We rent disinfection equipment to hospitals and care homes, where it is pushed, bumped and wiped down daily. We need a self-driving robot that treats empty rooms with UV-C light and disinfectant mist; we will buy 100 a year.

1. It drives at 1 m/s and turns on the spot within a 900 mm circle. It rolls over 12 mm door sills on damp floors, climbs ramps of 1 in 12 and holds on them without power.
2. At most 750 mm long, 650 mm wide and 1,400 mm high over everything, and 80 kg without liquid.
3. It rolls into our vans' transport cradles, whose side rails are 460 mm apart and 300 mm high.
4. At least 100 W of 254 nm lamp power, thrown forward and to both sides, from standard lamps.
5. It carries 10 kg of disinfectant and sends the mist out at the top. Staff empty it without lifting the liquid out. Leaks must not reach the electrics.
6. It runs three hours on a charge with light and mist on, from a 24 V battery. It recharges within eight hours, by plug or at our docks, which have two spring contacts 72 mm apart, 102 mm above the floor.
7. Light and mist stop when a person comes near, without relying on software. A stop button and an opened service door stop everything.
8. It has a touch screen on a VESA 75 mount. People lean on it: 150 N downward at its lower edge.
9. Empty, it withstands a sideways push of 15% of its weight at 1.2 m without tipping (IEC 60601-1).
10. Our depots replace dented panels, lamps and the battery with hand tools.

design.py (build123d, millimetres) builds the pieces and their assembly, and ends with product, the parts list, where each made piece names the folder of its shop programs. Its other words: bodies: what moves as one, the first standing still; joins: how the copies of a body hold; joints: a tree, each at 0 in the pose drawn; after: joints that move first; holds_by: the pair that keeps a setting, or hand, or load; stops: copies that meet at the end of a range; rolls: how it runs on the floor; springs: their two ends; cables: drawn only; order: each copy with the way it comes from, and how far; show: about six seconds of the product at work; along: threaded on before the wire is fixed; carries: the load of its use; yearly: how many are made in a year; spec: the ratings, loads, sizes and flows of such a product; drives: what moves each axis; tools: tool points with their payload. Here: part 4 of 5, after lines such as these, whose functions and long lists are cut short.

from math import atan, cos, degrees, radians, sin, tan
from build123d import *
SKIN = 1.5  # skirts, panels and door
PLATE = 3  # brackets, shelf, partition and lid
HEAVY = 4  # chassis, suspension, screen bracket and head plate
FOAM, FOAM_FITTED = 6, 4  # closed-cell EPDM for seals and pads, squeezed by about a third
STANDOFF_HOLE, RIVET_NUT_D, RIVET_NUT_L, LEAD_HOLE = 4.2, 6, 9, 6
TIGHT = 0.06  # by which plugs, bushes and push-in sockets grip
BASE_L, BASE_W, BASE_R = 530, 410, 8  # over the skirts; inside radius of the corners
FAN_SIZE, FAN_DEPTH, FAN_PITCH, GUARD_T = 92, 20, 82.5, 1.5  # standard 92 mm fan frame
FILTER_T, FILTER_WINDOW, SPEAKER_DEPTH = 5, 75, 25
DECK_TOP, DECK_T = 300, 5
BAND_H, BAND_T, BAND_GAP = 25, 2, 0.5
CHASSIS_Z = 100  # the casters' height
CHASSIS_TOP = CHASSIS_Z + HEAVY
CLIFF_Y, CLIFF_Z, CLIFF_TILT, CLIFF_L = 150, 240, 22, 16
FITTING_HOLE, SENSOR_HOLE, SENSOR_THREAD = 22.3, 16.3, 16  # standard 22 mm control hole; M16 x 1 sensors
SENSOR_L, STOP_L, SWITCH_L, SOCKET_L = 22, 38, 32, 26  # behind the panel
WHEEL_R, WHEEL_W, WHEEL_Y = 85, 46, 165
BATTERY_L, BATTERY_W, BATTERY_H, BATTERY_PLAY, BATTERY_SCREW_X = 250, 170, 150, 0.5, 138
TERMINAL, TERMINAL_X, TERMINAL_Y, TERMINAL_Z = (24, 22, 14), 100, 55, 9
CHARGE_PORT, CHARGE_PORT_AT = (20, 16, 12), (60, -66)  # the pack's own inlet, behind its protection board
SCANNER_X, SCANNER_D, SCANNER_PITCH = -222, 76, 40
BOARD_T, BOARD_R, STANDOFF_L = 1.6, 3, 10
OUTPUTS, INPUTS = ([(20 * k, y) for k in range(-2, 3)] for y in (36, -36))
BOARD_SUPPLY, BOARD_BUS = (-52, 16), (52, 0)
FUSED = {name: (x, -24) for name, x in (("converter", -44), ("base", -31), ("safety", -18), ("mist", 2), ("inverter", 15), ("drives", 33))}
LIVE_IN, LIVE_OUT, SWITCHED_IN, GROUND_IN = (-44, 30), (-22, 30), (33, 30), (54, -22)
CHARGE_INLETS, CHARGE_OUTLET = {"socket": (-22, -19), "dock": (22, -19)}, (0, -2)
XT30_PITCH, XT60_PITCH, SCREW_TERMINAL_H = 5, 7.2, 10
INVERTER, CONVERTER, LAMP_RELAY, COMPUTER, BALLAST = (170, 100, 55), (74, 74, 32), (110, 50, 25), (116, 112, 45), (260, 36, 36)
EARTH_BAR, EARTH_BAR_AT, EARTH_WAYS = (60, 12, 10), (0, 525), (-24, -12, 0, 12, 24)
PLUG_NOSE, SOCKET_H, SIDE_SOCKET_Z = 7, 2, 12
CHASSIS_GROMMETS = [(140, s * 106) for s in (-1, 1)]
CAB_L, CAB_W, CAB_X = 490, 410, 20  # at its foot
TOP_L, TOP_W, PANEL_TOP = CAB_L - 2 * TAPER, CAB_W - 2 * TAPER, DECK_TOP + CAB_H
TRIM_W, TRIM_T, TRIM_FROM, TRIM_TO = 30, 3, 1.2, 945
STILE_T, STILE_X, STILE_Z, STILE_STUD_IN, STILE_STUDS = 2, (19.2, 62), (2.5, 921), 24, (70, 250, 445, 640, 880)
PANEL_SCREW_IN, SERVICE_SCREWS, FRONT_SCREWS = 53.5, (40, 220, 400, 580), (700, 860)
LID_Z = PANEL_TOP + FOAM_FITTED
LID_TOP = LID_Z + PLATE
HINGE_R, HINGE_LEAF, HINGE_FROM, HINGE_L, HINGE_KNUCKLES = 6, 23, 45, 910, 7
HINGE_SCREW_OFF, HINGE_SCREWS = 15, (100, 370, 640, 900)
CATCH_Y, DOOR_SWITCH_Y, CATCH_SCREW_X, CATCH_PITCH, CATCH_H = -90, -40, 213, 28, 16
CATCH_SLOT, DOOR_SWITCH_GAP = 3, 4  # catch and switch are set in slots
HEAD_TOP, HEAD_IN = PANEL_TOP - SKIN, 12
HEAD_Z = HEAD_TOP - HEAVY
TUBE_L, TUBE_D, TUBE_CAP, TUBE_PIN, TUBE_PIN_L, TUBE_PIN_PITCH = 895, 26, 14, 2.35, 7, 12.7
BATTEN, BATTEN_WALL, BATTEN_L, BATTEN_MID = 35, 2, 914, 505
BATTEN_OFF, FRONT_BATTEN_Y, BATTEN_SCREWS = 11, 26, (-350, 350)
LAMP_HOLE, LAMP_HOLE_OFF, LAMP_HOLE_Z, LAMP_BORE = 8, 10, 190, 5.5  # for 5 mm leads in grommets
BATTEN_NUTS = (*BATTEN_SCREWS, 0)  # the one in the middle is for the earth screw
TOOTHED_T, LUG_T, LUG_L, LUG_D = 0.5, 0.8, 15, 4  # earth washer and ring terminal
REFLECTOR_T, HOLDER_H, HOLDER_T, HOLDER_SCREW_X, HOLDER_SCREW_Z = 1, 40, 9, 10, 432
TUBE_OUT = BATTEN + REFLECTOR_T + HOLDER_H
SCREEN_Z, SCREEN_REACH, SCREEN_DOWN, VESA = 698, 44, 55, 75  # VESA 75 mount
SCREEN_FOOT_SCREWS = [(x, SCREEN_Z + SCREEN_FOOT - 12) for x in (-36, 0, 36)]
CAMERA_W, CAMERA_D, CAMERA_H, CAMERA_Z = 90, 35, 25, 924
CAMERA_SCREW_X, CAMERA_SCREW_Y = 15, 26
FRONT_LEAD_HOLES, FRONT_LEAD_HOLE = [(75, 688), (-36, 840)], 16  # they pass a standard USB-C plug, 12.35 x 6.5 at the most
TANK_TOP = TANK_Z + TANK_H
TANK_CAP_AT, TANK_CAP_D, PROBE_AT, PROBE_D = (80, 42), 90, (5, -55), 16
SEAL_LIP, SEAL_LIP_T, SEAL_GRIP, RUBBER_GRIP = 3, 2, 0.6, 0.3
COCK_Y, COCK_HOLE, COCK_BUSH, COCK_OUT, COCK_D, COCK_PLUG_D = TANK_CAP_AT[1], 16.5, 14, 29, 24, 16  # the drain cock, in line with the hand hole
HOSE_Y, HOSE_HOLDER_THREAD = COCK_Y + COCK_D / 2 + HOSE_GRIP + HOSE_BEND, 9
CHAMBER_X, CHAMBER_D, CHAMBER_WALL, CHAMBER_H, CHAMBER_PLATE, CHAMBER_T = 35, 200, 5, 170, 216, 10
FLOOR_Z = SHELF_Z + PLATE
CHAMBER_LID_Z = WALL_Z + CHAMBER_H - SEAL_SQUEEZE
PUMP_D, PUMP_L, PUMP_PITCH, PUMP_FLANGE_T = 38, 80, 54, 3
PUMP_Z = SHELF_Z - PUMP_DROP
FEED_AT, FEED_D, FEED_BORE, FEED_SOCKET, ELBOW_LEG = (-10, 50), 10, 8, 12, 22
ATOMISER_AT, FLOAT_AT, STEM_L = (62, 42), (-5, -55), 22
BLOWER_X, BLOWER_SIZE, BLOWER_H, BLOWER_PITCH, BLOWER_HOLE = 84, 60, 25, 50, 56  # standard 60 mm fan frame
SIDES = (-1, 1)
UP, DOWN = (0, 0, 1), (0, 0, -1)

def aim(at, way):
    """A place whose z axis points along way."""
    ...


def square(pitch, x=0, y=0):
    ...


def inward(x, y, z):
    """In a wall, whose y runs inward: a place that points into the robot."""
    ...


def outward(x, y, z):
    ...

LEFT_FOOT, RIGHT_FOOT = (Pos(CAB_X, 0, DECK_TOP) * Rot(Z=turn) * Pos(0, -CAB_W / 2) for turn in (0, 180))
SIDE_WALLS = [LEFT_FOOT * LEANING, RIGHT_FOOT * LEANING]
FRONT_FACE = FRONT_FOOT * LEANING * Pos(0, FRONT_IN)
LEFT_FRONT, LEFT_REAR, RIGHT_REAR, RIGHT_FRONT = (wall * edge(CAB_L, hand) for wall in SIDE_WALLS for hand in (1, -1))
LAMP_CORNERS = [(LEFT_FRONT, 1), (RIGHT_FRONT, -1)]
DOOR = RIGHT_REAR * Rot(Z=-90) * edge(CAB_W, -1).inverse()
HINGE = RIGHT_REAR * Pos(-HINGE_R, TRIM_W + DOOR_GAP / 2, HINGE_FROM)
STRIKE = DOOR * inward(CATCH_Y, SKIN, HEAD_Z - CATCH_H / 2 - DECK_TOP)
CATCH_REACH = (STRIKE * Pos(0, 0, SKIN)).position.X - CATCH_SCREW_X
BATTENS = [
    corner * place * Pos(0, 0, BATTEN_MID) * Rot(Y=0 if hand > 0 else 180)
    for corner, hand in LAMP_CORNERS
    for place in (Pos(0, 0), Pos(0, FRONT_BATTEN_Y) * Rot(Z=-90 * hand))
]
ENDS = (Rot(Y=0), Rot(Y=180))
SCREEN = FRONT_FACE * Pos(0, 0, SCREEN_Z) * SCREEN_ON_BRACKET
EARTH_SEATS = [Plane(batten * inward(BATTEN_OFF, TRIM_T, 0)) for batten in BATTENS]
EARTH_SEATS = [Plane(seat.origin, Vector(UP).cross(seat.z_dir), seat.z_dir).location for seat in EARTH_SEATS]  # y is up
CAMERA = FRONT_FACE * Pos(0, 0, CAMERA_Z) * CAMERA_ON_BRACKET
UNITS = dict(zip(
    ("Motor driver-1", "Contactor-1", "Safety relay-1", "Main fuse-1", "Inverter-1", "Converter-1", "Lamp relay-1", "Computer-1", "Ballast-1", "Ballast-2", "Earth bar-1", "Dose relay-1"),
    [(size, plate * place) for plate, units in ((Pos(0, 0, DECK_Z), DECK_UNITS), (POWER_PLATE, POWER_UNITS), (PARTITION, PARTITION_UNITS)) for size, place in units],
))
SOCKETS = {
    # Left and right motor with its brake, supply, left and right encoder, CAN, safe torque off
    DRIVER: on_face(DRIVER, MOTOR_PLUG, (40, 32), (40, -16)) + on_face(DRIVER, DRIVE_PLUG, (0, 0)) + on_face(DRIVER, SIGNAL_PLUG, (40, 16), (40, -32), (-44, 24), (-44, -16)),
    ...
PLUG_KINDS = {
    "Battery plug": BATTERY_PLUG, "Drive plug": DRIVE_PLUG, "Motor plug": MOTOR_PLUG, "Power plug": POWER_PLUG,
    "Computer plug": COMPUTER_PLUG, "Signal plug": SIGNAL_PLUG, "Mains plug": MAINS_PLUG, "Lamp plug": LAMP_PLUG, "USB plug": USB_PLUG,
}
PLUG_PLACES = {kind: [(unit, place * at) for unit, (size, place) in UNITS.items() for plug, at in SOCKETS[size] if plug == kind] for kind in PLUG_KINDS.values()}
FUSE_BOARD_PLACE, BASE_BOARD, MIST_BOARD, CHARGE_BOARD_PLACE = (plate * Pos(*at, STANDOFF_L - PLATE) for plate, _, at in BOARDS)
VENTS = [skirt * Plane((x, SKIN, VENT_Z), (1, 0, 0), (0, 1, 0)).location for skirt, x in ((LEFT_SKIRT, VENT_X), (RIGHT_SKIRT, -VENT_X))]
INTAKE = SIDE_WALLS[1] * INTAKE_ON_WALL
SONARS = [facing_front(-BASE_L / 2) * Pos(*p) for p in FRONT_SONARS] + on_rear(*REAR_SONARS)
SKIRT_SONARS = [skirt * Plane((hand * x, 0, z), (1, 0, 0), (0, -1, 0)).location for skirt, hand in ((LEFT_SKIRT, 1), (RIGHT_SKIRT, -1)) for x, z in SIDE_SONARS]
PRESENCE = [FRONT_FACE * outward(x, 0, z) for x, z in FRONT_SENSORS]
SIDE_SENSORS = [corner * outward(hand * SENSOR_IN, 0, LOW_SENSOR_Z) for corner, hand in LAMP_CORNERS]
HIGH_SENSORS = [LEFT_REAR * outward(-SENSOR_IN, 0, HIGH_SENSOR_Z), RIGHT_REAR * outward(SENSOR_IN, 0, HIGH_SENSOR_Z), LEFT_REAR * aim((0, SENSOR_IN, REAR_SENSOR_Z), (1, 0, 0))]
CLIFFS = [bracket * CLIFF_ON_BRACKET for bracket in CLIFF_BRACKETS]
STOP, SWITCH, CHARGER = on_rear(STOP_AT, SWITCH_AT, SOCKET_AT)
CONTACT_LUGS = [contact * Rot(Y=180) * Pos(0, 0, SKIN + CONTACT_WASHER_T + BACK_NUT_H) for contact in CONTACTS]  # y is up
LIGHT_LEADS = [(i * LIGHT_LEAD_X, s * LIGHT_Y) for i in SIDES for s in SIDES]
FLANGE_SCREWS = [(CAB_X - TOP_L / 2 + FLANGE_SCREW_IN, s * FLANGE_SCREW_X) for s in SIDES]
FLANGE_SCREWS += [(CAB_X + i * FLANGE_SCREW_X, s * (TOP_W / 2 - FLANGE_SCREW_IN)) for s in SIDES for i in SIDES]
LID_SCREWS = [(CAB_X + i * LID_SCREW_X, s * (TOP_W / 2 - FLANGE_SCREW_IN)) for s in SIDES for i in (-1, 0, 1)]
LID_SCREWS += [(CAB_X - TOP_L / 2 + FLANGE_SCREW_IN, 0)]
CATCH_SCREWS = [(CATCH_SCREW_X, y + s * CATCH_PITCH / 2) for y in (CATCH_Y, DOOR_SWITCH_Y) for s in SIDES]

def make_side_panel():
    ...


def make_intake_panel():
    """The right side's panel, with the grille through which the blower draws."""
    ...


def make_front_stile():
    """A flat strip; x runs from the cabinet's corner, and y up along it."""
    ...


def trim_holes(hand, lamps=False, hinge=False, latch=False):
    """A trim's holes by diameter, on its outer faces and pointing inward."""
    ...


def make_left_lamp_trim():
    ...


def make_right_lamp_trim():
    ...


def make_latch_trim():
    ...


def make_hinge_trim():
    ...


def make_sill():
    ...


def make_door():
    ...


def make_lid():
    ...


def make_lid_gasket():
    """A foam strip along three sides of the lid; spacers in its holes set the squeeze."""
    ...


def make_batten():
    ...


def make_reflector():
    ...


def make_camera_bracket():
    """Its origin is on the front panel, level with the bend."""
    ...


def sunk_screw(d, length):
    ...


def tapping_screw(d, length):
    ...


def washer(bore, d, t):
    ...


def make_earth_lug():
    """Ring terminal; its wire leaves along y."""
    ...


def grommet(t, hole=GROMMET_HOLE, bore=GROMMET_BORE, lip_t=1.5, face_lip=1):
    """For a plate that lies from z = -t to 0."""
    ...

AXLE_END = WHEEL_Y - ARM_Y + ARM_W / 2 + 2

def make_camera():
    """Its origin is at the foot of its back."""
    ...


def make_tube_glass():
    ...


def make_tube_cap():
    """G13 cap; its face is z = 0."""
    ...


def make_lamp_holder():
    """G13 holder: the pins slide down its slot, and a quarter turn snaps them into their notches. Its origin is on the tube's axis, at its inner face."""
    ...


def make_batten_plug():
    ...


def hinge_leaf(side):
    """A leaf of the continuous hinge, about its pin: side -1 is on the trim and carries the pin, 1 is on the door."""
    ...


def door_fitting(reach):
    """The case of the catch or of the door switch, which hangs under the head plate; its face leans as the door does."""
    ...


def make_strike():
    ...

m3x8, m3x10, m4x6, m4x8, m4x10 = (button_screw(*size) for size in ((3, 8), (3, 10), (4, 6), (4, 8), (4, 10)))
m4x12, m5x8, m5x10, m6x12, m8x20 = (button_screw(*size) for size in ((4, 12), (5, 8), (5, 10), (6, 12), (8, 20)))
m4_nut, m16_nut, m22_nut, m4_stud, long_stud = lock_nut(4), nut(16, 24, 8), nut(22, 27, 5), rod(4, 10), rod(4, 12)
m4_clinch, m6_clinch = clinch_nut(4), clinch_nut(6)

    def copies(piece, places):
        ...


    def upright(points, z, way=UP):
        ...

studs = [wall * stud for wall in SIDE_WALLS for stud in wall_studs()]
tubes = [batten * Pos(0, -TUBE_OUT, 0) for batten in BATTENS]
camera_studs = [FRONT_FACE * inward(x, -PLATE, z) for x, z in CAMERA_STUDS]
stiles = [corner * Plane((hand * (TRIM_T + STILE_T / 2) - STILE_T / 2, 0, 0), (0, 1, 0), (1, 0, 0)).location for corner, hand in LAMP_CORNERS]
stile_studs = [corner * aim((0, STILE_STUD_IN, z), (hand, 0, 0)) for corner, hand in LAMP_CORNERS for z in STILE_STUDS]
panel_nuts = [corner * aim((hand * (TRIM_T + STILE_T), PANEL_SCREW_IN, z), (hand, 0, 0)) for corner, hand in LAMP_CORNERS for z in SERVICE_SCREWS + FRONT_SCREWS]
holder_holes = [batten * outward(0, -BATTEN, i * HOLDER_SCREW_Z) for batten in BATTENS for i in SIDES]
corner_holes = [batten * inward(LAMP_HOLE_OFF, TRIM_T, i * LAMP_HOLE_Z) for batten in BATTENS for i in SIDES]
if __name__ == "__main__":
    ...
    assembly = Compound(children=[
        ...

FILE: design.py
        *copies(m4x10, [SCREEN * aim((x, y, -HEAVY), DOWN) for x, y in square(VESA)]),  # Screen screw
        FRONT_FACE * Pos(0, 0, CAMERA_Z) * make_camera_bracket(),  # Camera bracket-1
        CAMERA * make_camera(),  # Depth camera-1
        *copies(m3x8, [CAMERA * aim((s * CAMERA_SCREW_X, -CAMERA_SCREW_Y, -PLATE), DOWN) for s in SIDES]),  # Camera screw
        *copies(m4_stud, camera_studs),  # Camera stud
        *copies(m4_nut, [stud * Pos(0, 0, PLATE + SKIN) for stud in camera_studs]),  # Camera nut
        *copies(m4x12, [FRONT_FACE * outward(x, -HEAVY, z) for x, z in SCREEN_FOOT_SCREWS]),  # Front screw
        *copies(grommet(SKIN, FRONT_LEAD_HOLE, 4), [FRONT_FACE * outward(x, 0, z) for x, z in FRONT_LEAD_HOLES]),  # Front grommet
        # Side walls and lamps
        LEFT_FOOT * make_side_panel(),  # Side panel-1
        RIGHT_FOOT * make_intake_panel(),  # Intake panel-1
        *copies(long_stud, [INTAKE * Pos(x, y, -SKIN) for x, y in square(FAN_PITCH)]),  # Filter stud
        *copies(make_sill(), SIDE_WALLS),  # Sill
        LEFT_FRONT * make_left_lamp_trim(),  # Left lamp trim-1
        RIGHT_FRONT * make_right_lamp_trim(),  # Right lamp trim-1
        LEFT_REAR * make_latch_trim(),  # Latch trim-1
        RIGHT_REAR * make_hinge_trim(),  # Hinge trim-1
        *copies(m4_stud, studs),  # Trim stud
        *copies(m4_nut, [stud * Pos(0, 0, TRIM_T + SKIN) for stud in studs]),  # Trim nut
        *copies(make_front_stile(), stiles),  # Front stile
        *copies(long_stud, stile_studs),  # Stile stud
        *copies(m4_nut, [stud * Pos(0, 0, TRIM_T + STILE_T) for stud in stile_studs]),  # Stile nut
        *copies(m4_clinch, panel_nuts),  # Panel nut
        *copies(m4x8, upright(FLANGE_SCREWS, PANEL_TOP)),  # Flange screw
        *copies(make_batten(), BATTENS),  # Batten
        *copies(washer(4, RIVET_NUT_D + TIGHT, RIVET_NUT_L), [batten * outward(BATTEN_OFF, 0, z) for batten in BATTENS for z in BATTEN_NUTS]),  # Batten nut
        *copies(m4x10, [batten * inward(BATTEN_OFF, TRIM_T, z) for batten in BATTENS for z in BATTEN_SCREWS]),  # Batten screw
        *copies(washer(4.3, 8, TOOTHED_T), EARTH_SEATS),  # Earth washer
        *copies(make_earth_lug(), [seat * Pos(0, 0, TOOTHED_T) for seat in EARTH_SEATS]),  # Earth lug
        *copies(m4x12, [seat * Pos(0, 0, TOOTHED_T + LUG_T) for seat in EARTH_SEATS]),  # Earth screw
        *copies(grommet(BATTEN_WALL, LAMP_HOLE, LAMP_BORE, 0.8), holder_holes),  # Holder grommet
        *copies(grommet(BATTEN_WALL + TRIM_T, LAMP_HOLE, LAMP_BORE, 0.8), corner_holes),  # Corner grommet
        *copies(make_batten_plug(), [batten * end * Pos(0, -BATTEN / 2, BATTEN_L / 2) for batten in BATTENS for end in ENDS]),  # Batten plug
        *copies(make_reflector(), [batten * Pos(0, -BATTEN, 0) * Rot(X=90) for batten in BATTENS]),  # Reflector
        *copies(make_lamp_holder(), [tube * end * Pos(0, 0, BATTEN_L / 2 - HOLDER_T) for tube in tubes for end in ENDS]),  # Lamp holder
        *copies(tapping_screw(2.9, 13), [b * outward(s * HOLDER_SCREW_X, -BATTEN - REFLECTOR_T - 5, i * HOLDER_SCREW_Z) for b in BATTENS for i in SIDES for s in SIDES]),  # Holder screw
        *copies(make_tube_glass(), tubes),  # UV lamp
        *copies(make_tube_cap(), [tube * end * Pos(0, 0, TUBE_L / 2) for tube in tubes for end in ENDS]),  # Lamp cap
        # Door and lid
        DOOR * make_door(),  # Door-1
        HINGE * hinge_leaf(-1),  # Hinge fixed leaf-1
        HINGE * hinge_leaf(1),  # Hinge door leaf-1
        *copies(m4x8, [HINGE * aim((HINGE_R + TRIM_T, -HINGE_SCREW_OFF, z - HINGE_FROM), (1, 0, 0)) for z in HINGE_SCREWS]),  # Hinge screw
        *copies(m4x6, [HINGE * aim((HINGE_R + SKIN, HINGE_SCREW_OFF, z - HINGE_FROM), (1, 0, 0)) for z in HINGE_SCREWS]),  # Door screw
        STRIKE * make_strike(),  # Strike-1
        Pos(CATCH_SCREW_X, CATCH_Y, HEAD_Z) * door_fitting(CATCH_REACH),  # Door catch-1
        Pos(CATCH_SCREW_X, DOOR_SWITCH_Y, HEAD_Z) * door_fitting(CATCH_REACH + SKIN - DOOR_SWITCH_GAP),  # Door switch-1
        *copies(m4x12, upright(CATCH_SCREWS, HEAD_TOP)),  # Catch screw
        Pos(CAB_X, 0, PANEL_TOP) * make_lid_gasket(),  # Lid gasket-1
        *copies(washer(4.3, 8, FOAM_FITTED), upright(LID_SCREWS, PANEL_TOP)),  # Lid spacer
        Pos(CAB_X, 0, LID_Z) * make_lid(),  # Lid-1
        *copies(sunk_screw(4, 16), upright(LID_SCREWS, LID_TOP - 0.02)),  # Lid screw
    ])


# ================================================================ the product
def some(name, first, last=None, step=1):
    return [f"{name}-{k}" for k in range(first, (last or first) + 1, step)]


def one_of_each(k, *names):
    return [f"{name}-{k}" for name in names]


def share(name, k, count):
    """The copies that belong to the k-th of several like groups."""
    return some(name, (k - 1) * count + 1, k * count)


def way(place, direction=UP):
    return list((place * Pos(*direction)).position - place.position)


def put(copies, side, travel=40, **more):
    return {"put": [copies] if isinstance(copies, str) else copies, "from": list(side), "travel": travel, **more}


def group(name, first, *steps):
    return {"group": name, "steps": [{"put": [first] if isinstance(first, str) else first}, *steps]}


def made(name, material, finish, **more):
    return {name: {"folder": name.lower().replace(" ", "_"), "material": material, "finish": finish, **more}}


def bought(what, *names, **more):
    return {name: {"bought": what, **more} for name in names}


def screws(what, *names):
    """Screws, nuts and pins are stainless, because of the disinfectant. Screws go in with medium thread locker, but for the earth screws."""
    return bought(what, *names, material=A2, finish="stainless steel")


def thread(male, d, pitch, start, end):
    return {"male": male, "d": d, "pitch": pitch, "from": list(start), "to": list(end)}


def tapped(d, pitch, spots, depth):
    return [thread(False, d, pitch, (x, y, 0), (x, y, depth)) for x, y in spots]


def bush_thread(d, pitch, length=14):
    return [thread(True, d, pitch, (0, 0, 0), (0, 0, -length))]


def sensor_threads(hand, **uses):
    return [thread(False, SENSOR_THREAD, 1, hole.position, (hole * Pos(0, 0, TRIM_T)).position) for hole in trim_holes(hand, **uses)[SENSOR_THREAD]]


def leaf_threads(side):
    return [thread(False, 4, 0.7, (HINGE_R, side * HINGE_SCREW_OFF, z - HINGE_FROM), (0, side * HINGE_SCREW_OFF, z - HINGE_FROM)) for z in HINGE_SCREWS]


AHEAD, BEHIND, LEFT, RIGHT = (-1, 0, 0), (1, 0, 0), (0, -1, 0), (0, 1, 0)
SHEET, BAR, SECTION, STEEL = "aluminium 5052-H32", "aluminium 6061-T6", "aluminium 6063-T6", "mild steel S235"
A2 = "stainless steel 304"
WHITE, BLACK, BARE, ZINC = "white paint", "black paint", "aluminium", "zinc steel"
HUB_MOTOR = "brushless hub motor 24 V 150 W, 170 mm wheel, with Hall sensors, 1024-line encoder and spring-applied twin-disc brake 6 N m, 6 W holding"
CASTER = "twin-wheel swivel castor 75 mm, polyurethane, 60 kg"
UV_LAMP = "UV-C lamp tube T8 G13 30 W 254 nm"
HINGE_NAME = "continuous aluminium hinge 910 mm"
COUPLING_NAME = "EPDM pipe coupling 40 mm with two stainless hose clips"
COCK_NAME = "quarter-turn angle cock, PP with EPDM seats, M16 bush with sealing washer, 10 mm stem and hose tail"
HOSE_NAME = "EPDM hose 10 x 14, 335 mm long, with a stainless ear clamp"
UNDER_BAND, OVER_STUDS, OVER_HEADS = BAND_H - DECK_T + 2, 2.5, 4.2  # how far skirts are lowered, and the battery and the walls lifted, to pass
DRIVE_SIDES = [(1, "left", -1), (2, "right", 1)]
CASTER_NAMES = ["front left", "front right", "rear left", "rear right"]
PLUGS = [(f"{name}-{k}", unit, place) for name, kind in PLUG_KINDS.items() for k, (unit, place) in enumerate(PLUG_PLACES[kind], 1)]


def motor_fixed(k):
    return one_of_each(k, "Motor axle", "Motor stator", "Motor winding", "Motor encoder", "Motor brake") + share("Motor bearing inner ring", k, 2)


def motor_turning(k):
    return one_of_each(k, "Tyre", "Motor rotor", "Motor shell", "Motor cover", "Motor brake disc") + share("Motor bearing outer ring", k, 2)


def drive_steps(k, name, s):
    out = (0, s, 0)
    return [
        group(f"{name} bracket", f"Pivot bracket-{k}", put(share("Bracket nut", k, 2), DOWN)),
        group(
            f"{name} drive", f"Swing arm-{k}", put(f"Arm bush-{2 * k - 1}", LEFT), put(f"Arm bush-{2 * k}", RIGHT),
            put(f"@{name} bracket", UP, 60), put(f"Pivot pin-{k}", out, 60), put(f"Pivot clip-{k}", DOWN),
            put(motor_fixed(k) + motor_turning(k), DOWN, 200), put(f"Axle cap-{k}", DOWN), put(share("Axle cap screw", k, 2), DOWN),
        ),
        put(f"@{name} drive", out, 160), put(share("Bracket screw", k, 2), UP),
        put(f"Spring seat-{k}", UP), put(f"Spring-{k}", UP, 80), put(f"Spring seat-{k + 2}", UP),
        put(f"Spring bridge-{k}", UP, 120), put(share("Bridge screw", k, 2), UP),
    ]


def board_steps(k, board, face):
    """A circuit board on its four pressed standoffs."""
    return [put(share("Board standoff", k, 4), [-v for v in face]), put(board, face), put(share("Board screw", k, 4), face)]


def rail_steps(k, rail, *ends):
    """The k-th rail gets a slot nut and a screw from each end; the screws' heads then slide down the posts' slots."""
    return group(f"rail {k}", rail, *[put(f"{name}-{2 * k - 1 + n}", end, 140) for name in ("Slot nut", "Rail screw") for n, end in enumerate(ends)])


def slide(copies, *moves, **more):
    """A step of several straight moves, listed from the place outward."""
    return {"put": [copies] if isinstance(copies, str) else copies, "path": [list(move) for move in moves], **more}


def skirt_step(name, s):
    """A side skirt goes up behind the band with its foot held out, and then swings in."""
    return slide(f"@{name} skirt", (0, 0, -UNDER_BAND), (0, s * 80, 0), turn={"at": [0, s * BASE_W / 2, DECK_TOP - BAND_H], "axis": BEHIND, "angle": s * 14})


def plug_steps(*units):
    return [put(copy, way(place), PLUG_NOSE + 3) for copy, unit, place in PLUGS if unit in units]


def cliff_bracket_steps(k):
    """A cliff sensor, clamped in its bracket."""
    return group(f"cliff {k}", f"Cliff bracket-{k}", put(f"Cliff sensor-{k}", way(CLIFFS[k - 1])), put(f"Cliff nut-{k}", way(CLIFFS[k - 1], DOWN)))


def cliff_steps(n, out, inside):
    """The two cliff sensors of the n-th cover."""
    return [put(share("Cover stud", n, 4), out), *[put(f"@cliff {k}", inside) for k in (2 * n - 1, 2 * n)], put(share("Cover nut", n, 4), inside, 15)]


def batten_steps(k):
    """A batten, dressed on the bench."""
    place = BATTENS[k - 1]
    out = way(place, LEFT)
    return group(
        f"batten {k}", f"Batten-{k}", put(share("Batten nut", k, 3), way(place, RIGHT)), put(share("Holder grommet", k, 2), out),
        put(f"Reflector-{k}", out), put(share("Lamp holder", k, 2), out, 60), put(share("Holder screw", k, 4), out),
        put(f"Batten plug-{2 * k - 1}", way(place, UP)), put(f"Batten plug-{2 * k}", way(place, DOWN)),
    )


def lamp_corner_steps(n, name, trim, studs):
    """The n-th lamp trim with its stile, its sensor and two battens."""
    corner, hand = LAMP_CORNERS[n - 1]
    out, ahead, behind = way(corner, LEFT), way(corner, (-hand, 0, 0)), way(corner, (hand, 0, 0))
    battens, count = (2 * n - 1, 2 * n), len(STILE_STUDS)
    stile = group(f"{name} stile", f"Front stile-{n}", put(share("Panel nut", n, len(SERVICE_SCREWS + FRONT_SCREWS)), behind, 10))
    steps = [put(studs, out), put(share("Stile stud", n, count), ahead), put(f"@{name} stile", behind, 15), put(share("Stile nut", n, count), behind, 10)]
    steps.append(put(f"Presence sensor-{n + 2}", out))
    for k in battens:
        inside = way(BATTENS[k - 1], RIGHT)
        steps += [put(f"@batten {k}", way(BATTENS[k - 1], LEFT), 80), put(share("Batten screw", k, 2) + share("Corner grommet", k, 2), inside, 12)]
        steps += [put(copy, inside, 14) for copy in one_of_each(k, "Earth washer", "Earth lug", "Earth screw")]
    return [stile, *[batten_steps(k) for k in battens], group(name, trim, *steps)]


def wall_steps(k, name, panel, *corners):
    """A side panel with its sill and the two corners: it is lowered, pushed in against its seal and dropped over two screws' heads."""
    wall = SIDE_WALLS[k - 1]
    out, inside = way(wall, LEFT), way(wall, RIGHT)
    return [
        group(f"{name} sill", f"Sill-{k}", put(some("Trim stud", 11 * k - 2, 11 * k), out)),
        group(f"{name} wall", panel, *[put(f"@{part}", out, 400) for part in (f"{name} sill", *corners)], put(share("Trim nut", k, 11), inside, 15)),
        slide(f"@{name} wall", (0, 0, OVER_HEADS), (0, 25 * SIDES[k - 1], 0), (0, 0, 1000)),
    ]


def tube_step(k):
    place = BATTENS[k - 1] * Pos(0, -TUBE_OUT, 0)
    return put([f"UV lamp-{k}", *share("Lamp cap", k, 2)], way(place, LEFT), 50, turn={"at": list(place.position), "axis": way(place), "angle": 90})


CABLE_BEND = 3.05  # radius, in diameters
POWER_IN_AXLE, FEEDBACK_IN_AXLE = 2.6, -3.3  # the two cables of a motor lie one over the other
PLUS, MINUS = "red plastic", "black plastic"  # single cores
EARTH = "green plastic"
DARK, GREY, PALE = "black rubber", "grey rubber", "white rubber"  # sheathed, with two cores or more

def plug(unit, k, off=0):
    """Where the lead leaves the k-th plug of a cased unit."""
    size, place = UNITS[unit]
    kind, socket = SOCKETS[size][k]
    return place * socket * Pos(off, 0, kind[2])


def pad(board, spot, off=0):
    return board * Pos(spot[0], spot[1] + off, BOARD_T)


def screw_terminal(spot):
    """Where a battery lead's lug is screwed to the fuse board."""
    return pad(FUSE_BOARD_PLACE, spot) * Pos(0, 0, SCREW_TERMINAL_H)


def tail(fitting, length=SENSOR_L, x=0, y=0):
    return fitting * Pos(x, y, -length) * Rot(X=180)


def side_terminal(fitting, length, turn):
    """A screw terminal in the side of a 22 mm fitting; turn 0 is toward +y, and 90 is up."""
    return fitting * Pos(0, 0, 5 - length) * Rot(Z=turn) * aim((10, 0, 0), (1, 0, 0))


def terminal(s):
    return aim((TERMINAL_X + TERMINAL[0] / 2, s * TERMINAL_Y, CHASSIS_TOP + SKIN + BATTERY_H + TERMINAL_Z), BEHIND)


def charge_terminal(s):
    return outward(CHARGE_PORT_AT[0] + s * 4, CHARGE_PORT_AT[1] - CHARGE_PORT[1] / 2, CHASSIS_TOP + SKIN + BATTERY_H + CHARGE_PORT[2] / 2 + 1)


def contact_terminal(k):
    return CONTACT_LUGS[k] * inward(0, LUG_L, LUG_D / 2)


def points(place, *spots):
    return [(place * Pos(*spot)).position for spot in spots]


def motor_lead(s, off):
    """Out of the hollow axle, in a slack bow under the chassis, and up through its grommet; off is its height over the axle's middle."""
    x, y = CHASSIS_GROMMETS[s > 0]
    return points(Pos(0, 0, WHEEL_R + off), (0, s * (WHEEL_Y - AXLE_END + 10), 0), (0, s * 45, 0), (80, s * 45, -10), (90, y, -10), (x - off, y, -10))


def lamp_lead(k, i):
    """From the lower (i = -1) or upper holder of the k-th batten, through batten and trim into the cabinet's corner.
    There the side batten's lead turns toward the middle of the corner's height, and the front batten's away from it."""
    i *= 1 if k < 3 else -1
    holder, hole, depth = i * HOLDER_SCREW_Z, i * LAMP_HOLE_Z, -BATTEN / 2 - 0.5
    spots = [(0, -BATTEN - REFLECTOR_T, holder), (0, depth, holder), (0, depth, hole + i * 110), (LAMP_HOLE_OFF, depth, hole + i * 70), (LAMP_HOLE_OFF, depth, hole)]
    return points(BATTENS[k - 1], *spots, (LAMP_HOLE_OFF, 19, hole), (LAMP_HOLE_OFF, 19, hole + i * (-40 if k % 2 else 40)))


def screen_lead():
    x, z = FRONT_LEAD_HOLES[0]
    return points(SCREEN, (x, -50, 0), (x, -50, -48)) + points(FRONT_FACE, (x, -18, z - 58), (x, -18, z), (x, 20, z))


def camera_lead():
    x, z = FRONT_LEAD_HOLES[1]
    return points(CAMERA, (x, -CAMERA_SCREW_Y, 0), (x, -CAMERA_SCREW_Y, -12)) + points(FRONT_FACE, (x, -18, z), (x, 20, z))


def earth_lead(k):
    """Out of the k-th batten's ring terminal, and clear of the corner."""
    off = TOOTHED_T + LUG_D / 2
    return points(EARTH_SEATS[k - 1], (0, LUG_L, off), (0, LUG_L + 10, off), (0, LUG_L + 30, off + 4))


def earth_way(k):
    return UNITS["Earth bar-1"][1] * Pos(EARTH_WAYS[k], 0, EARTH_BAR[2])


def cable(d, finish, start, moves, end, body="frame"):
    """A cable from start, a place or its first corners, to the place end. Each move, such as "z280" or "x40/y12", goes on to the next corner."""
    corners = [start.position] if isinstance(start, Location) else start
    for move in moves.split():
        changes = {word[0]: float(word[1:]) for word in move.split("/")}
        corners.append(Vector(*[changes.get(axis, value) for axis, value in zip("xyz", corners[-1])]))
    out = Vector(way(end))
    in_line = end.position + out * (corners[-1] - end.position).dot(out)
    corners[-1:] = [in_line, end.position] if (in_line - corners[-1]).length < 3 else [corners[-1], in_line, end.position]
    legs = [(b - a).normalized() for a, b in zip(corners, corners[1:])]
    path = [(corners[0], legs[0])]
    for corner, come, go in zip(corners[1:], legs, legs[1:]):
        half, r = radians(come.get_angle(go)) / 2, CABLE_BEND * d
        if half > 0.05:
            bend = [(corner - come * r * tan(half), come), (corner + (go - come).normalized() * r * (1 / cos(half) - 1), (come + go).normalized()), (corner + go * r * tan(half), go)]
            path += [step for step in bend if (step[0] - path[-1][0]).length > 0.8]
    path.append((corners[-1], legs[-1]))
    return {"d": d, "finish": finish, "through": [[body if k < 2 else "frame", list(at), list(along)] for k, (at, along) in enumerate(path)]}


CABLES = [
    # Battery, main fuse, main switch and contactor
    cable(7, PLUS, terminal(1), "x194 x218/z288 x238/y74", plug("Main fuse-1", 0)),
    cable(7, PLUS, plug("Main fuse-1", 1), "x238 z120", side_terminal(SWITCH, SWITCH_L, 270)),
    cable(7, PLUS, side_terminal(SWITCH, SWITCH_L, 180), "y-48 z238 y18 y36/z220 x214/z196", screw_terminal(LIVE_IN)),
    cable(7, PLUS, screw_terminal(LIVE_OUT), "x254 y-12", plug("Contactor-1", 0)),
    cable(7, PLUS, plug("Contactor-1", 1), "x254 y74/z196 x214/y114", screw_terminal(SWITCHED_IN)),
    cable(7, MINUS, terminal(-1), "x192 y-30/z240 z120 x216/y-6 y110", screw_terminal(GROUND_IN)),
    # Charging
    cable(3, PLUS, side_terminal(CHARGER, SOCKET_L, 0), "y96 z136 x224/z116 y-118 x212/z128", pad(CHARGE_BOARD_PLACE, CHARGE_INLETS["socket"], XT30_PITCH / 2)),
    cable(3, MINUS, side_terminal(CHARGER, SOCKET_L, 180), "y50 x230/z218 z114 y-118 x208 x198/z124", pad(CHARGE_BOARD_PLACE, CHARGE_INLETS["socket"], -XT30_PITCH / 2)),
    cable(3, PLUS, contact_terminal(1), "z136 y-66 x238/y-96/z114 y-140 z136 y-74 x206 x198/z128", pad(CHARGE_BOARD_PLACE, CHARGE_INLETS["dock"], XT30_PITCH / 2)),
    cable(3, MINUS, contact_terminal(0), "z128 y-52 x230/y-72/z120 y-114 y-124/z110 y-140 z136 y-86", pad(CHARGE_BOARD_PLACE, CHARGE_INLETS["dock"], -XT30_PITCH / 2)),
    cable(3, PLUS, charge_terminal(1), "y-94 z288 x202", pad(CHARGE_BOARD_PLACE, CHARGE_OUTLET, XT30_PITCH / 2)),
    cable(3, MINUS, charge_terminal(-1), "y-130 x80/y-154 x202/z140", pad(CHARGE_BOARD_PLACE, CHARGE_OUTLET, -XT30_PITCH / 2)),
    # Drives
    cable(5, PLUS, pad(FUSE_BOARD_PLACE, FUSED["drives"], XT60_PITCH / 2), "x208 y154/z168 x136 z232 x40 x24/y138", plug("Motor driver-1", 2, XT60_PITCH / 2)),
    cable(5, MINUS, pad(FUSE_BOARD_PLACE, FUSED["drives"], -XT60_PITCH / 2), "x222 y154 x128 z224 x16 x0/y138 x-14/z238", plug("Motor driver-1", 2, -XT60_PITCH / 2)),
    cable(6.5, DARK, motor_lead(-1, POWER_IN_AXLE), "z142 x122/z158 z278 y106 x74 z226", plug("Motor driver-1", 0), "left arm"),
    cable(5, GREY, motor_lead(-1, FEEDBACK_IN_AXLE), "z278 y122 x62 z236", plug("Motor driver-1", 3), "left arm"),
    cable(6.5, DARK, motor_lead(1, POWER_IN_AXLE), "z142 x106/y138 y156/z160 z226 x82/y180 x56", plug("Motor driver-1", 1), "right arm"),
    cable(5, GREY, motor_lead(1, FEEDBACK_IN_AXLE), "z216 x80/y170", plug("Motor driver-1", 4), "right arm"),
    cable(4, GREY, plug("Motor driver-1", 5), "z238 x-82 z278 y-62 x-184 z386 y-90 x-160/z410 z516 y6 z640 x-144/z656 x-158/z670", plug("Computer-1", 2)),
    # Stop circuit
    cable(4, DARK, pad(FUSE_BOARD_PLACE, FUSED["safety"]), "x214 y-58 x228/z154", plug("Safety relay-1", 0)),
    cable(4, GREY, side_terminal(STOP, STOP_L, 180), "y-136 z194", plug("Safety relay-1", 1)),
    cable(4, GREY, aim((CATCH_SCREW_X - 8, DOOR_SWITCH_Y, HEAD_Z - CATCH_H / 2), AHEAD), "x54 y-88 x-136 z866 x-126/z856 y-70/z838 x-188 y-130 z376 y-76/z322 x-178/z312 z278 x-100/y-154 x224 z216", plug("Safety relay-1", 2)),
    cable(4, GREY, plug("Safety relay-1", 3), "x226 z288 x-184 y-112/z274 y-78 z316 x-206/y-100 y-124 z662 x-158/y-76", plug("Computer-1", 4)),
    cable(4, GREY, side_terminal(CHARGER, SOCKET_L, 90), "z278 y-82", plug("Safety relay-1", 4)),
    cable(4, GREY, plug("Safety relay-1", 5), "x224 y-12 x202/z194 x186/z210", plug("Contactor-1", 2)),
    cable(4, GREY, plug("Safety relay-1", 6), "x224 z288 x-88 y38 y48/z278 y154 z238", plug("Motor driver-1", 6)),
    cable(4, GREY, plug("Safety relay-1", 7), "x224 z288 x-132 x-142/z278 x-176/y-68 z340 x-188/z352 y-114/z398 z578 x-202/y-100", plug("Lamp relay-1", 8)),
    # Presence sensors
    cable(3, GREY, tail(PRESENCE[0]), "x-156 y66/z1096 z660 y-16 x-192/z624", plug("Lamp relay-1", 4)),
    cable(3, GREY, tail(PRESENCE[1]), "x-154 y-82 z666 y-72/z656 x-192/z618", plug("Lamp relay-1", 3)),
    cable(3, GREY, tail(SIDE_SENSORS[0]), "y-130 z532 x-194/z548", plug("Lamp relay-1", 5)),
    cable(3, GREY, tail(SIDE_SENSORS[1]), "y128 z578", plug("Lamp relay-1", 6)),
    cable(3, GREY, tail(HIGH_SENSORS[1]), "y120 x196/z1138 z1192 y-110 z1150 x224/z1111", tail(HIGH_SENSORS[0], x=-3)),
    cable(3, GREY, tail(HIGH_SENSORS[0], x=3), "y-120/z1104 x180/z1090 x160/y-165/z1074", tail(HIGH_SENSORS[2], x=3)),
    cable(3, GREY, tail(HIGH_SENSORS[2], x=-3), "x100/z1066 x60/y-124 x-110 z834 x-120/y-78 x-194 z800 y-58/z780 z620 x-198/y-72/z578", plug("Lamp relay-1", 7)),
    # Computer
    cable(5, DARK, pad(FUSE_BOARD_PLACE, FUSED["converter"]), "x208 y76/z180 z288 x-154 x-166/z276 x-190 z396 x-158/y108 z496 y80/z524", plug("Converter-1", 0)),
    cable(5, DARK, plug("Converter-1", 1), "z658 x-190 y44", plug("Computer-1", 0)),
    cable(4, PALE, screen_lead(), "x-176 x-158/z970 z830", plug("Computer-1", 8)),
    cable(4, PALE, camera_lead(), "x-150 y72 z848 x-157/y44", plug("Computer-1", 9)),
    cable(4, GREY, Pos(SCANNER_X, 0, CHASSIS_TOP + 10) * outward(0, -SCANNER_D / 2, 0), "y-68 x-192 z342 y-126/z400 x-150 z642 y-10 z660 x-157/z667", plug("Computer-1", 7)),
    cable(4, GREY, VENTS[0] * Pos(0, 0, SPEAKER_DEPTH), "y-116 x-184/z204 y-70/z250 z340 y-118/z388 x-158/z414 z656 y-90 x-172/y-76 x-158/y-62", plug("Computer-1", 3)),
    cable(3, GREY, pad(BASE_BOARD, BOARD_BUS), "x-202 z278 y64 x-190/z290 z396 x-150 y118 z646 y22 z662 x-158/z670", plug("Computer-1", 1)),
    cable(3, GREY, pad(MIST_BOARD, BOARD_BUS), "x-174 z860 x-158/z844", plug("Computer-1", 5)),
    # Lights, fan and sensors of the base
    cable(4, DARK, pad(FUSE_BOARD_PLACE, FUSED["base"]), "x210 y66/z156 x200/z166 z288 x-168 x-182/y52 x-208", pad(BASE_BOARD, BOARD_SUPPLY)),
    cable(3, DARK, Pos(*LIGHT_LEADS[1], CHASSIS_Z), "z260", pad(BASE_BOARD, OUTPUTS[0])),
    cable(3, DARK, Pos(*LIGHT_LEADS[3], CHASSIS_Z), "z250 y156/z288 y60 x-172 y20 x-208", pad(BASE_BOARD, OUTPUTS[1])),
    cable(3, DARK, VENTS[1] * outward(0, -FAN_SIZE / 2, FILTER_T + FAN_DEPTH / 2), "z256 y166/z278 x-216/y82 y0 x-198/z260", pad(BASE_BOARD, OUTPUTS[2])),
    cable(3, DARK, Pos(*LIGHT_LEADS[2], CHASSIS_Z), "z244 y-154/z284 x-208 y-20", pad(BASE_BOARD, OUTPUTS[3])),
    cable(3, DARK, Pos(*LIGHT_LEADS[0], CHASSIS_Z), "z260", pad(BASE_BOARD, OUTPUTS[4])),
    cable(3, GREY, tail(SONARS[0], y=3), "x-232", tail(SONARS[1], y=3)),
    cable(3, GREY, tail(SONARS[1], y=-3), "x-224 z250 y20", pad(BASE_BOARD, INPUTS[1])),
    cable(3, GREY, tail(SONARS[3], y=3), "x-232", tail(SONARS[2], y=3)),
    cable(3, GREY, tail(SONARS[2], y=-3), "x-224 z250 y-20", pad(BASE_BOARD, INPUTS[3])),
    cable(3, GREY, tail(SKIRT_SONARS[0], y=3), "y-135 x-218/z202", tail(SONARS[3], y=-3)),
    cable(3, GREY, tail(SKIRT_SONARS[0], y=-3), "y-145", tail(SKIRT_SONARS[1])),
    cable(3, GREY, tail(SKIRT_SONARS[2], y=3), "y135 x-218/z202", tail(SONARS[0], y=-3)),
    cable(3, GREY, tail(SKIRT_SONARS[2], y=-3), "y143 x-100/z196 x130", tail(SKIRT_SONARS[3])),
    cable(3, GREY, tail(CLIFFS[2], CLIFF_L), "x226/z254 x216/z230 z177 x226/y-135", tail(SONARS[4], y=-3)),
    cable(3, GREY, tail(SONARS[4], y=3), "x222 y106 y118/z192", tail(SONARS[5], y=-3)),
    cable(3, GREY, tail(SONARS[5], y=3), "x226 y147/z200 z255", tail(CLIFFS[3], CLIFF_L, y=-3)),
    cable(3, GREY, tail(CLIFFS[3], CLIFF_L, y=3), "x224/z256 y162/z230 z130 x200 z232 x148/z284 y82 x-178 z168 y0 x-204", pad(BASE_BOARD, INPUTS[2])),
    cable(3, GREY, tail(CLIFFS[0], CLIFF_L), "x-228/z256 y-130", tail(CLIFFS[1], CLIFF_L, y=3)),
    cable(3, GREY, tail(CLIFFS[1], CLIFF_L, y=-3), "x-226/z255 z182 x-214/y-128/z160 y-90 y-62/z188", pad(BASE_BOARD, INPUTS[4])),
    cable(3, GREY, Pos(*PROBE_AT, TANK_TOP + SEAL_LIP_T + 14), "z738 x-126/y78 z838 x-160 z698 x-150/z688 y124/z642 z394 x-178 y64/z334 z188 x-206", pad(BASE_BOARD, INPUTS[0])),
    # Lamps
    cable(6, DARK, pad(FUSE_BOARD_PLACE, FUSED["inverter"]), "x212 z200 x192/z220 y46 z290 x-136 x-150/z276 x-178/y74 z332 x-158/y52", plug("Dose relay-1", 0)),
    cable(6, DARK, plug("Dose relay-1", 1), "x-210 y122/z346 x-206/z374 x-170/z410 y108/z424", plug("Inverter-1", 0)),
    cable(6, PALE, plug("Inverter-1", 1), "y-122 x-198/z504 x-172/z530 x-158/y-108", plug("Lamp relay-1", 0)),
    cable(5, PALE, plug("Lamp relay-1", 1), "z654 y-108/z684", plug("Ballast-1", 0)),
    cable(5, PALE, plug("Lamp relay-1", 2), "z652 y60 y84/z676", plug("Ballast-2", 0)),
    cable(5, PALE, lamp_lead(1, -1), "z676 y-132", plug("Ballast-1", 2)),
    cable(5, PALE, lamp_lead(2, -1), "y-116 x-172/z596", plug("Ballast-1", 1)),
    cable(5, PALE, lamp_lead(1, 1), "y-90 x-172/y-68 z994", plug("Ballast-1", 4)),
    cable(5, PALE, lamp_lead(2, 1), "y-116 x-154/z1006 x-172/z988", plug("Ballast-1", 3)),
    cable(5, PALE, lamp_lead(3, -1), "z676 y132", plug("Ballast-2", 1)),
    cable(5, PALE, lamp_lead(4, -1), "y116 x-172/z596", plug("Ballast-2", 2)),
    cable(5, PALE, lamp_lead(3, 1), "y90 x-172/y68 z994", plug("Ballast-2", 3)),
    cable(5, PALE, lamp_lead(4, 1), "y116 x-154/z1006 x-172/z988", plug("Ballast-2", 4)),
    cable(3, GREY, pad(MIST_BOARD, OUTPUTS[3]), "x-196 y-26/z920 z700 x-208/z660 z332", plug("Dose relay-1", 2)),
    cable(3, GREY, plug("Computer-1", 6), "z830 x-198 z672", plug("Lamp relay-1", 9)),
    # Earth
    cable(3, EARTH, UNITS["Inverter-1"][1] * aim((-60, INVERTER[1] / 2, SIDE_SOCKET_Z), (0, 1, 0)), "z510 y24 x-168/y14", earth_way(2)),
    cable(3, EARTH, earth_lead(1), "x-178/y-160 z536 y-24 x-166/z524", earth_way(4)),
    cable(3, EARTH, earth_lead(2), "x-182/y-156 z538 y-12 x-168/z524", earth_way(3)),
    cable(3, EARTH, earth_lead(3), "x-178/y160 z524", earth_way(0)),
    cable(3, EARTH, earth_lead(4), "x-184/y158 z524", earth_way(1)),
    # Mist
    cable(5, DARK, pad(FUSE_BOARD_PLACE, FUSED["mist"]), "x210 z290 x-144 x-162/y100 x-184/z268 y68 z394 x-158/y94 y124 z534 x-170/y104 y0 x-157/y-22", plug("Lamp relay-1", 10)),
    cable(5, DARK, plug("Lamp relay-1", 11), "x-202 z640 y52/z700 x-196/z780 z920", pad(MIST_BOARD, BOARD_SUPPLY)),
    cable(4, DARK, aim((*ATOMISER_AT, FLOOR_Z + CHAMBER_T - STEM_L), DOWN), "z732 y84 x46/z748 x-112 x-126/y70 z838 x-162 y84/z852 z940 x-176/y70", pad(MIST_BOARD, OUTPUTS[0])),
    cable(4, DARK, aim((FEED_AT[0] - PUMP_D / 2, FEED_AT[1], PUMP_Z - PUMP_L / 2), AHEAD), "x-130 y74/z700 z830 x-162 y20 x-176/z844", pad(MIST_BOARD, OUTPUTS[1])),
    cable(3, DARK, outward(BLOWER_X, -BLOWER_SIZE / 2, CHAMBER_LID_Z + CHAMBER_T + BLOWER_H / 2), "y-78 x-132 z838 x-154 z954 y-32 x-172/y-14", pad(MIST_BOARD, OUTPUTS[2])),
    cable(3, GREY, aim((*FLOAT_AT, FLOOR_Z + CHAMBER_T - STEM_L), DOWN), "z736 y-74 x-22/z752 x-126 z830 x-150 x-162/z818 y-20 x-174/z830", pad(MIST_BOARD, INPUTS[3])),
]

product = {
    "name": "UV-C and mist disinfection service robot",
    "yearly": 100,
    "pieces": {
        **made("Chassis", STEEL, "dark grey paint"),
        **made("Pillar", BAR, BARE),
        **made("Swing arm", BAR, BARE),
        **made("Axle cap", STEEL, ZINC),
        **made("Pivot bracket", STEEL, ZINC),
        **made("Pivot pin", "stainless steel 303", "stainless steel"),
        **made("Spring", "stainless steel 304", "stainless steel"),  # hard-drawn 1.4310 wire
        **made("Spring seat", "acetal (POM)", "white plastic"),
        **made("Spring bridge", STEEL, ZINC),
        **made("Battery tray", STEEL, ZINC),
        **made("Battery strap", STEEL, ZINC),
        **made("Strap pad", "foam", "black foam"),
        **made("Power plate", SHEET, BARE),
        **made("Sensor plate", SHEET, BARE),
        **made("Fuse board", "FR4", "green"),
        **made("Charge board", "FR4", "green"),
        **made("Control board", "FR4", "green"),
        **made("Left skirt", SHEET, WHITE),
        **made("Right skirt", SHEET, WHITE),
        **made("Front cover", SHEET, WHITE),
        **made("Rear cover", SHEET, WHITE),
        **made("Cliff bracket", SHEET, BARE),
        **made("Contact block", "PA12", "black plastic"),
        **made("Charging contact", "copper", "nickel"),
        **made("Deck", SHEET, BLACK),
        **made("Band", SHEET, BLACK),
        **made("Front post", SECTION, BARE),
        **made("Rear post", SECTION, BARE),
        **made("Side rail", SECTION, BARE),
        **made("Cross rail", SECTION, BARE),
        **made("Head plate", SHEET, BARE),
        **made("Partition", SHEET, BARE),
        **made("Wall seal", "foam", "black foam"),
        **made("Drip tray", "PVC", "grey plastic"),
        **made("Drain pipe", "PVC", "grey plastic"),
        **made("Tank", "HDPE", "#eeeee4 plastic"),
        **made("Tank cradle", SHEET, BARE),
        **made("Tank strap", "stainless steel 304", "stainless steel"),
        **made("Shelf", SHEET, BARE),
        **made("Chamber floor", "PP", "light grey plastic"),
        **made("Chamber wall", "PP", "light grey plastic"),
        **made("Chamber lid", "PP", "light grey plastic"),
        **made("Chamber seal", "foam", "black foam"),
        **made("Tie sleeve", BAR, BARE),
        **made("Baffle", "PP", "light grey plastic"),
        **made("Overflow pipe", "PP", "light grey plastic"),
        **made("Dip pipe", "PP", "light grey plastic"),
        **made("Spill pipe", "PP", "light grey plastic"),
        **made("Suction tube", "PP", "light grey plastic"),
        **made("Feed tube", "PP", "light grey plastic"),
        **made("Mist duct", "PP", "dark grey plastic"),
        **made("Filler pipe", "PP", "light grey plastic"),
        **made("Intake duct", "PA12", "#26282c plastic"),
        **made("Intake seal", "foam", "black foam"),
        **made("Outlet funnel", "PA12", "#26282c plastic"),
        **made("Filler neck", "acetal (POM)", "black plastic"),
        **made("Funnel seal", "foam", "black foam"),
        **made("Neck seal", "foam", "black foam"),
        **made("Front panel", SHEET, WHITE),
        **made("Service panel", SHEET, WHITE),
        **made("Front stile", SHEET, WHITE),
        **made("Screen bracket", SHEET, WHITE),
        **made("Screen stay", SHEET, BARE),
        **made("Camera bracket", SHEET, WHITE),
        **made("Side panel", SHEET, WHITE),
        **made("Intake panel", SHEET, WHITE),
        **made("Sill", SHEET, WHITE),
        **made("Left lamp trim", SECTION, WHITE, threads=sensor_threads(1, lamps=True)),
        **made("Right lamp trim", SECTION, WHITE, threads=sensor_threads(-1, lamps=True)),
        **made("Latch trim", SECTION, WHITE, threads=sensor_threads(-1, latch=True)),
        **made("Hinge trim", SECTION, WHITE, threads=sensor_threads(1, hinge=True)),
        **made("Batten", SECTION, WHITE),
        **made("Reflector", SHEET, "polished aluminium"),
        **made("Door", SHEET, WHITE),
        **made("Lid gasket", "foam", "black foam"),
        **made("Lid", SHEET, WHITE),
        # Running gear
        **bought(HUB_MOTOR, "Motor axle", finish="steel", material="steel", grams=220),
        **bought(HUB_MOTOR, "Motor stator", finish="dark grey steel", material="steel", grams=580),
        **bought(HUB_MOTOR, "Motor winding", finish="copper", material="copper", grams=400),
        **bought(HUB_MOTOR, "Motor encoder", finish="green plastic", grams=15),
        **bought(HUB_MOTOR, "Motor brake", finish="blackened steel", material="steel", grams=260),
        **bought(HUB_MOTOR, "Motor brake disc", finish="steel", material="steel", grams=65),
        **bought(HUB_MOTOR, "Motor bearing inner ring", "Motor bearing outer ring", finish="steel", material="steel", grams=20),
        **bought(HUB_MOTOR, "Motor rotor", finish="steel", material="steel", grams=420),
        **bought(HUB_MOTOR, "Motor shell", finish=BLACK, material="aluminium", grams=350),
        **bought(HUB_MOTOR, "Motor cover", finish=BLACK, material="aluminium", grams=170),
        **bought(HUB_MOTOR, "Tyre", finish="black rubber", material="rubber", grams=480),
        **bought(CASTER, "Caster plate", "Caster fork", finish=ZINC, material="steel", grams=130),
        **bought(CASTER, "Caster wheel", finish="dark grey plastic", grams=160),
        **bought("flanged polymer plain bush 12 x 14 x 13", "Arm bush", finish="dark grey plastic", material="acetal (POM)", grams=1),
        **bought("DIN6799 9", "Pivot clip"),
        **bought("FOOT 12x4", "Buffer"),
        # Supply and control
        **bought("lithium battery pack 24 V 50 Ah with protection board, thermistor and 15 A charge port", "Battery", finish="#1f5fb5 plastic", grams=11000),
        **bought("main fuse 60 A in holder", "Main fuse", finish="black plastic", grams=45),
        **bought("main switch 24 V 63 A, 22 mm bush", "Main switch", finish="black plastic", grams=60, threads=bush_thread(22, 1.5)),
        **bought("emergency stop button, two channels, 22 mm bush", "Stop button", finish="#8c1414 plastic", grams=45, threads=bush_thread(22, 1.5)),
        **bought("charging socket 24 V 15 A with a break contact, 22 mm bush", "Charging socket", finish="light grey plastic", grams=25, threads=bush_thread(22, 1.5)),
        **bought("lock nut M22 x 1.5", "Fitting nut", finish="black plastic", grams=3, threads=tapped(22, 1.5, [(0, 0)], 5)),
        **bought("safety relay 24 V, three two-channel inputs, monitored start and feedback loop", "Safety relay", finish="yellow plastic", grams=170),
        **bought("contactor 24 V 80 A with precharge and mirror contact", "Contactor", finish="black plastic", grams=200),
        **bought("two-channel servo driver 24 V, 15 A a channel, 30 A peak, with brake outputs and safe torque off", "Motor driver", finish=BLACK, material="aluminium", grams=430),
        **bought("isolated inverter 24 V to 230 V 300 W with overload and heat cut-out", "Inverter", finish=BARE, material="aluminium", grams=850),
        **bought("DC converter 24 V to 12 V 10 A", "Converter", finish=BARE, material="aluminium", grams=290),
        **bought("safety relay 24 V with five sensor inputs, an enable input, monitored start and four force-guided contacts 230 V AC or 24 V DC 6 A", "Lamp relay", finish="yellow plastic", grams=210),
        **bought("power relay 24 V 30 A DC, normally open, coil 1.2 W", "Dose relay", finish="black plastic", grams=60),
        **bought("electronic ballast 230 V 2 x 30 W", "Ballast", finish=WHITE, material="steel", grams=220),
        **bought("brass earth bar, five ways", "Earth bar", finish="brass", material="brass", grams=55),
        **bought("nickel-plated brass ring terminal M4, crimped", "Earth lug", "Contact lug", finish="nickel", material="brass", grams=1),
        **bought("fanless computer 12 V 25 W with wireless link and inertial sensor", "Computer", finish=BLACK, material="aluminium", grams=650),
        **bought("fan 24 V 2 W, 92 mm", "Cooling fan", finish="black plastic", grams=90),
        **bought("wire finger guard 92 mm", "Fan guard", finish="chrome", material="steel", grams=20),
        **bought("fan filter 92 mm with felt mat", "Air filter", finish="black plastic", grams=18),
        **bought("loudspeaker 8 ohm 5 W, 92 mm", "Loudspeaker", finish="black plastic", grams=160),
        **bought("blue LED strip 24 V 1.5 W, self-adhesive", "Floor light", finish="#1840ff plastic", grams=5),
        **bought("touch screen 10.1 inch 12 V 8 W", "Touch screen", finish="black plastic", grams=850, threads=tapped(4, 0.7, square(VESA), 9)),
        **bought("keyed single-pole plug 24 V 75 A for 10 mm2, crimped", "Battery plug", finish="red plastic", grams=9),
        **bought("keyed two-pole plug 24 V 60 A for 6 mm2, crimped", "Drive plug", finish="yellow plastic", grams=8),
        **bought("keyed motor plug 24 V, three poles 30 A and two for the brake, crimped", "Motor plug", finish="black plastic", grams=8),
        **bought("keyed power plug 24 V 15 A, crimped", "Power plug", finish="#e07818 plastic", grams=6),
        **bought("keyed power plug 12 V 10 A, crimped", "Computer plug", finish="blue plastic", grams=6),
        **bought("keyed signal plug, crimped", "Signal plug", finish="#3f9a4c plastic", grams=2),
        **bought("coded touch-proof plug 250 V 10 A, crimped", "Mains plug", finish="white plastic", grams=9),
        **bought("coded touch-proof lamp plug 600 V 3 A, crimped", "Lamp plug", finish="light grey plastic", grams=4),
        **bought("USB-C plug, moulded on its lead", "USB plug", finish="white plastic", grams=3),
        # Sensors
        **bought("laser scanner 5 V 3 W, 360 degrees", "Laser scanner", finish="black plastic", grams=190, threads=tapped(3, 0.5, square(SCANNER_PITCH), 7)),
        **bought("depth camera USB 5 V 2 W", "Depth camera", finish="light grey plastic", grams=75, threads=tapped(3, 0.5, [(s * CAMERA_SCREW_X, -CAMERA_SCREW_Y) for s in SIDES], 7)),
        **bought("ultrasonic range sensor 5 V with one-wire bus, M16", "Sonar", finish="white plastic", grams=14, threads=bush_thread(16, 1)),
        **bought("infrared presence sensor 24 V, 120 degrees, contact shut while nobody is seen, M16", "Presence sensor", finish="white plastic", grams=10, threads=bush_thread(16, 1)),
        **bought("time-of-flight distance sensor 5 V with one-wire bus, 50 to 2000 mm, 4 degree beam, 100 Hz, M16", "Cliff sensor", finish="black plastic", grams=10, threads=bush_thread(16, 1)),
        # Lamps
        **bought(UV_LAMP, "UV lamp", finish="#9ff4ff plastic", material="glass", grams=125),
        **bought(UV_LAMP, "Lamp cap", finish=BARE, material="aluminium", grams=6),
        **bought("UV-proof twist-lock lamp holder G13 250 V with spring contacts", "Lamp holder", finish="white plastic", grams=12),
        **bought("ribbed end plug for tube 35 x 35 x 2", "Batten plug", finish="white plastic", grams=5),
        # Mist
        **bought("FOOT 30x17", "Tank bearer"),
        **bought("EPDM plug for a 90 mm hole", "Tank cap", finish="black rubber", material="rubber EPDM", grams=38),
        **bought("EPDM tank seal for 40 mm pipe", "Dip seal", finish="black rubber", material="rubber EPDM", grams=8),
        **bought("EPDM tank seal for 32 mm pipe", "Filler seal", finish="black rubber", material="rubber EPDM", grams=6),
        **bought("EPDM tank seal for 16 mm pipe", "Tank seal", finish="black rubber", material="rubber EPDM", grams=3),
        **bought("EPDM tank seal for 10 mm pipe", "Suction seal", finish="black rubber", material="rubber EPDM", grams=2),
        **bought("level probe 5 V with 16 mm shank", "Level probe", finish="black plastic", grams=60),
        **bought("self-priming in-line pump 24 V 6 W, push-in ports for 10 mm tube", "Pump", finish="black plastic", grams=180),
        **bought(COUPLING_NAME, "Pipe coupling", finish="black rubber", material="rubber EPDM", grams=60),
        **bought(COUPLING_NAME, "Hose clip", finish="stainless steel", material="stainless steel", grams=22),
        **bought("push-in elbow for 10 mm tube, PP", "Feed elbow", finish="white plastic", material="PP", grams=8),
        **bought(COCK_NAME, "Drain cock", finish="white plastic", material="PP", grams=18, threads=[thread(True, 16, 1, (0, COCK_OUT, 0), (0, COCK_OUT + COCK_BUSH, 0))]),
        **bought(COCK_NAME, "Cock plug", finish="blue plastic", material="PP", grams=4),
        **bought(HOSE_NAME, "Drain hose", finish="black rubber", material="rubber EPDM", grams=30),
        **bought(HOSE_NAME, "Ear clamp", finish="stainless steel", material="stainless steel", grams=2),
        **bought("pipe clip 14 mm, PP, on a foot with an M4 insert", "Hose holder", finish="white plastic", material="PP", grams=4, threads=tapped(4, 0.7, [(0, 0)], HOSE_HOLDER_THREAD)),
        **bought("ultrasonic atomiser 24 V 60 W, 1.7 MHz, with sealing washer", "Atomiser", finish="stainless steel", grams=320, threads=bush_thread(16, 1, STEM_L)),
        **bought("float switch 5 V with sealing washer", "Float switch", finish="white plastic", grams=20, threads=bush_thread(16, 1, STEM_L)),
        **bought("sealed fan 24 V 3 W, 60 mm", "Blower", finish="black plastic", grams=70),
        **bought("ORING 75x3", "Duct O-ring", material="rubber EPDM"),
        **bought("ORING 24x2", "Filler O-ring", material="rubber EPDM"),
        **bought("flanged cross-slit bung 20 mm, EPDM", "Filler plug", finish="black rubber", material="rubber EPDM", grams=5),
        # Door
        **bought(HINGE_NAME, "Hinge fixed leaf", finish=WHITE, material="aluminium", grams=340, threads=leaf_threads(-1)),
        **bought(HINGE_NAME, "Hinge door leaf", finish=WHITE, material="aluminium", grams=340, threads=leaf_threads(1)),
        **bought("magnetic push-to-open catch 40 N, 4 mm stroke", "Door catch", finish="white plastic", grams=25, threads=tapped(4, 0.7, [(0, s * CATCH_PITCH / 2) for s in SIDES], -10)),
        **bought("inductive door safety switch 24 V, 8 mm on aluminium", "Door switch", finish="red plastic", grams=25, threads=tapped(4, 0.7, [(0, s * CATCH_PITCH / 2) for s in SIDES], -10)),
        **bought("self-adhesive steel strike 20 mm", "Strike", finish=ZINC, material="steel", grams=4),
        # Fasteners
        **screws("ISO7380 M3x8", "Board screw", "Camera screw"),
        **screws("ISO7380 M3x10", "Scanner screw"),
        **screws("ISO7380 M4x6", "Door screw"),

        **screws("ISO7380 M4x8", "Skirt screw", "Hinge screw", "Unit screw", "Stay screw", "Flange screw", "Panel screw", "Hose holder screw"),
        **screws("ISO7380 M4x10", "Screen screw", "Batten screw", "Driver screw", "Pump screw"),
        **screws("ISO7380 M4x12", "Catch screw", "Front screw", "Earth screw"),
        **screws("ISO7380 M5x8", "Strap screw"),
        **screws("ISO7380 M5x10", "Partition screw", "Shelf screw", "Cradle screw"),
        **screws("ISO4017 M6x12", "Caster screw"),  # a spanner reaches them over the twin wheels
        **screws("ISO7380 M6x12", "Bridge screw", "Bracket screw", "Battery screw", "Foot screw"),
        **screws("ISO7380 M8x20", "Pillar screw", "Post screw", "Rail screw"),
        **screws("ISO4762 M4x10", "Deck screw"),
        **screws("ISO4762 M4x40", "Blower screw"),
        **screws("ISO4762 M6x20", "Axle cap screw"),
        **bought("ISO10642 M4x16", "Lid screw", "Funnel screw", finish=WHITE, material=A2),
        **screws("TAPPING 2.9x13", "Holder screw"),
        **screws("ISO7089 M5", "Tie washer"),
        **bought("toothed washer 4.3 x 8, A2", "Earth washer", finish="stainless steel", material="stainless steel", grams=0.2),
        **bought("spacer 4.3 x 8 x 4", "Lid spacer", finish=BARE, material="aluminium", grams=0.4),
        **bought("insulating washer 4.3 x 20 x 2", "Contact washer", finish="white plastic", material="PA6", grams=1),
        **bought("flush rivet nut M4, A2", "Batten nut", finish="stainless steel", material="stainless steel", grams=1, threads=tapped(4, 0.7, [(0, 0)], RIVET_NUT_L)),
        **bought("ribbed nylon cable bush 6 x 4", "Lead bush", finish="white plastic", material="PA6", grams=0.2),
        **screws("ISO4032 M4", "Contact back nut"),
        **screws("ISO10511 M4", "Vent nut", "Contact nut", "Trim nut", "Camera nut", "Stile nut", "Cover nut"),
        **screws("ISO7040 M5", "Tie nut"),
        **screws("ISO4035 M16x1", "Sensor nut", "Chamber nut", "Cliff nut", "Cock nut"),
        **bought("CLINCH M4", "Skirt nut", "Unit nut", "Head nut", "Stay nut", "Driver nut", "Panel nut"),
        **screws("CLINCH M5", "Shelf nut"),
        **bought("CLINCH M6", "Chassis nut", "Bracket nut", "Battery nut", "Foot nut"),
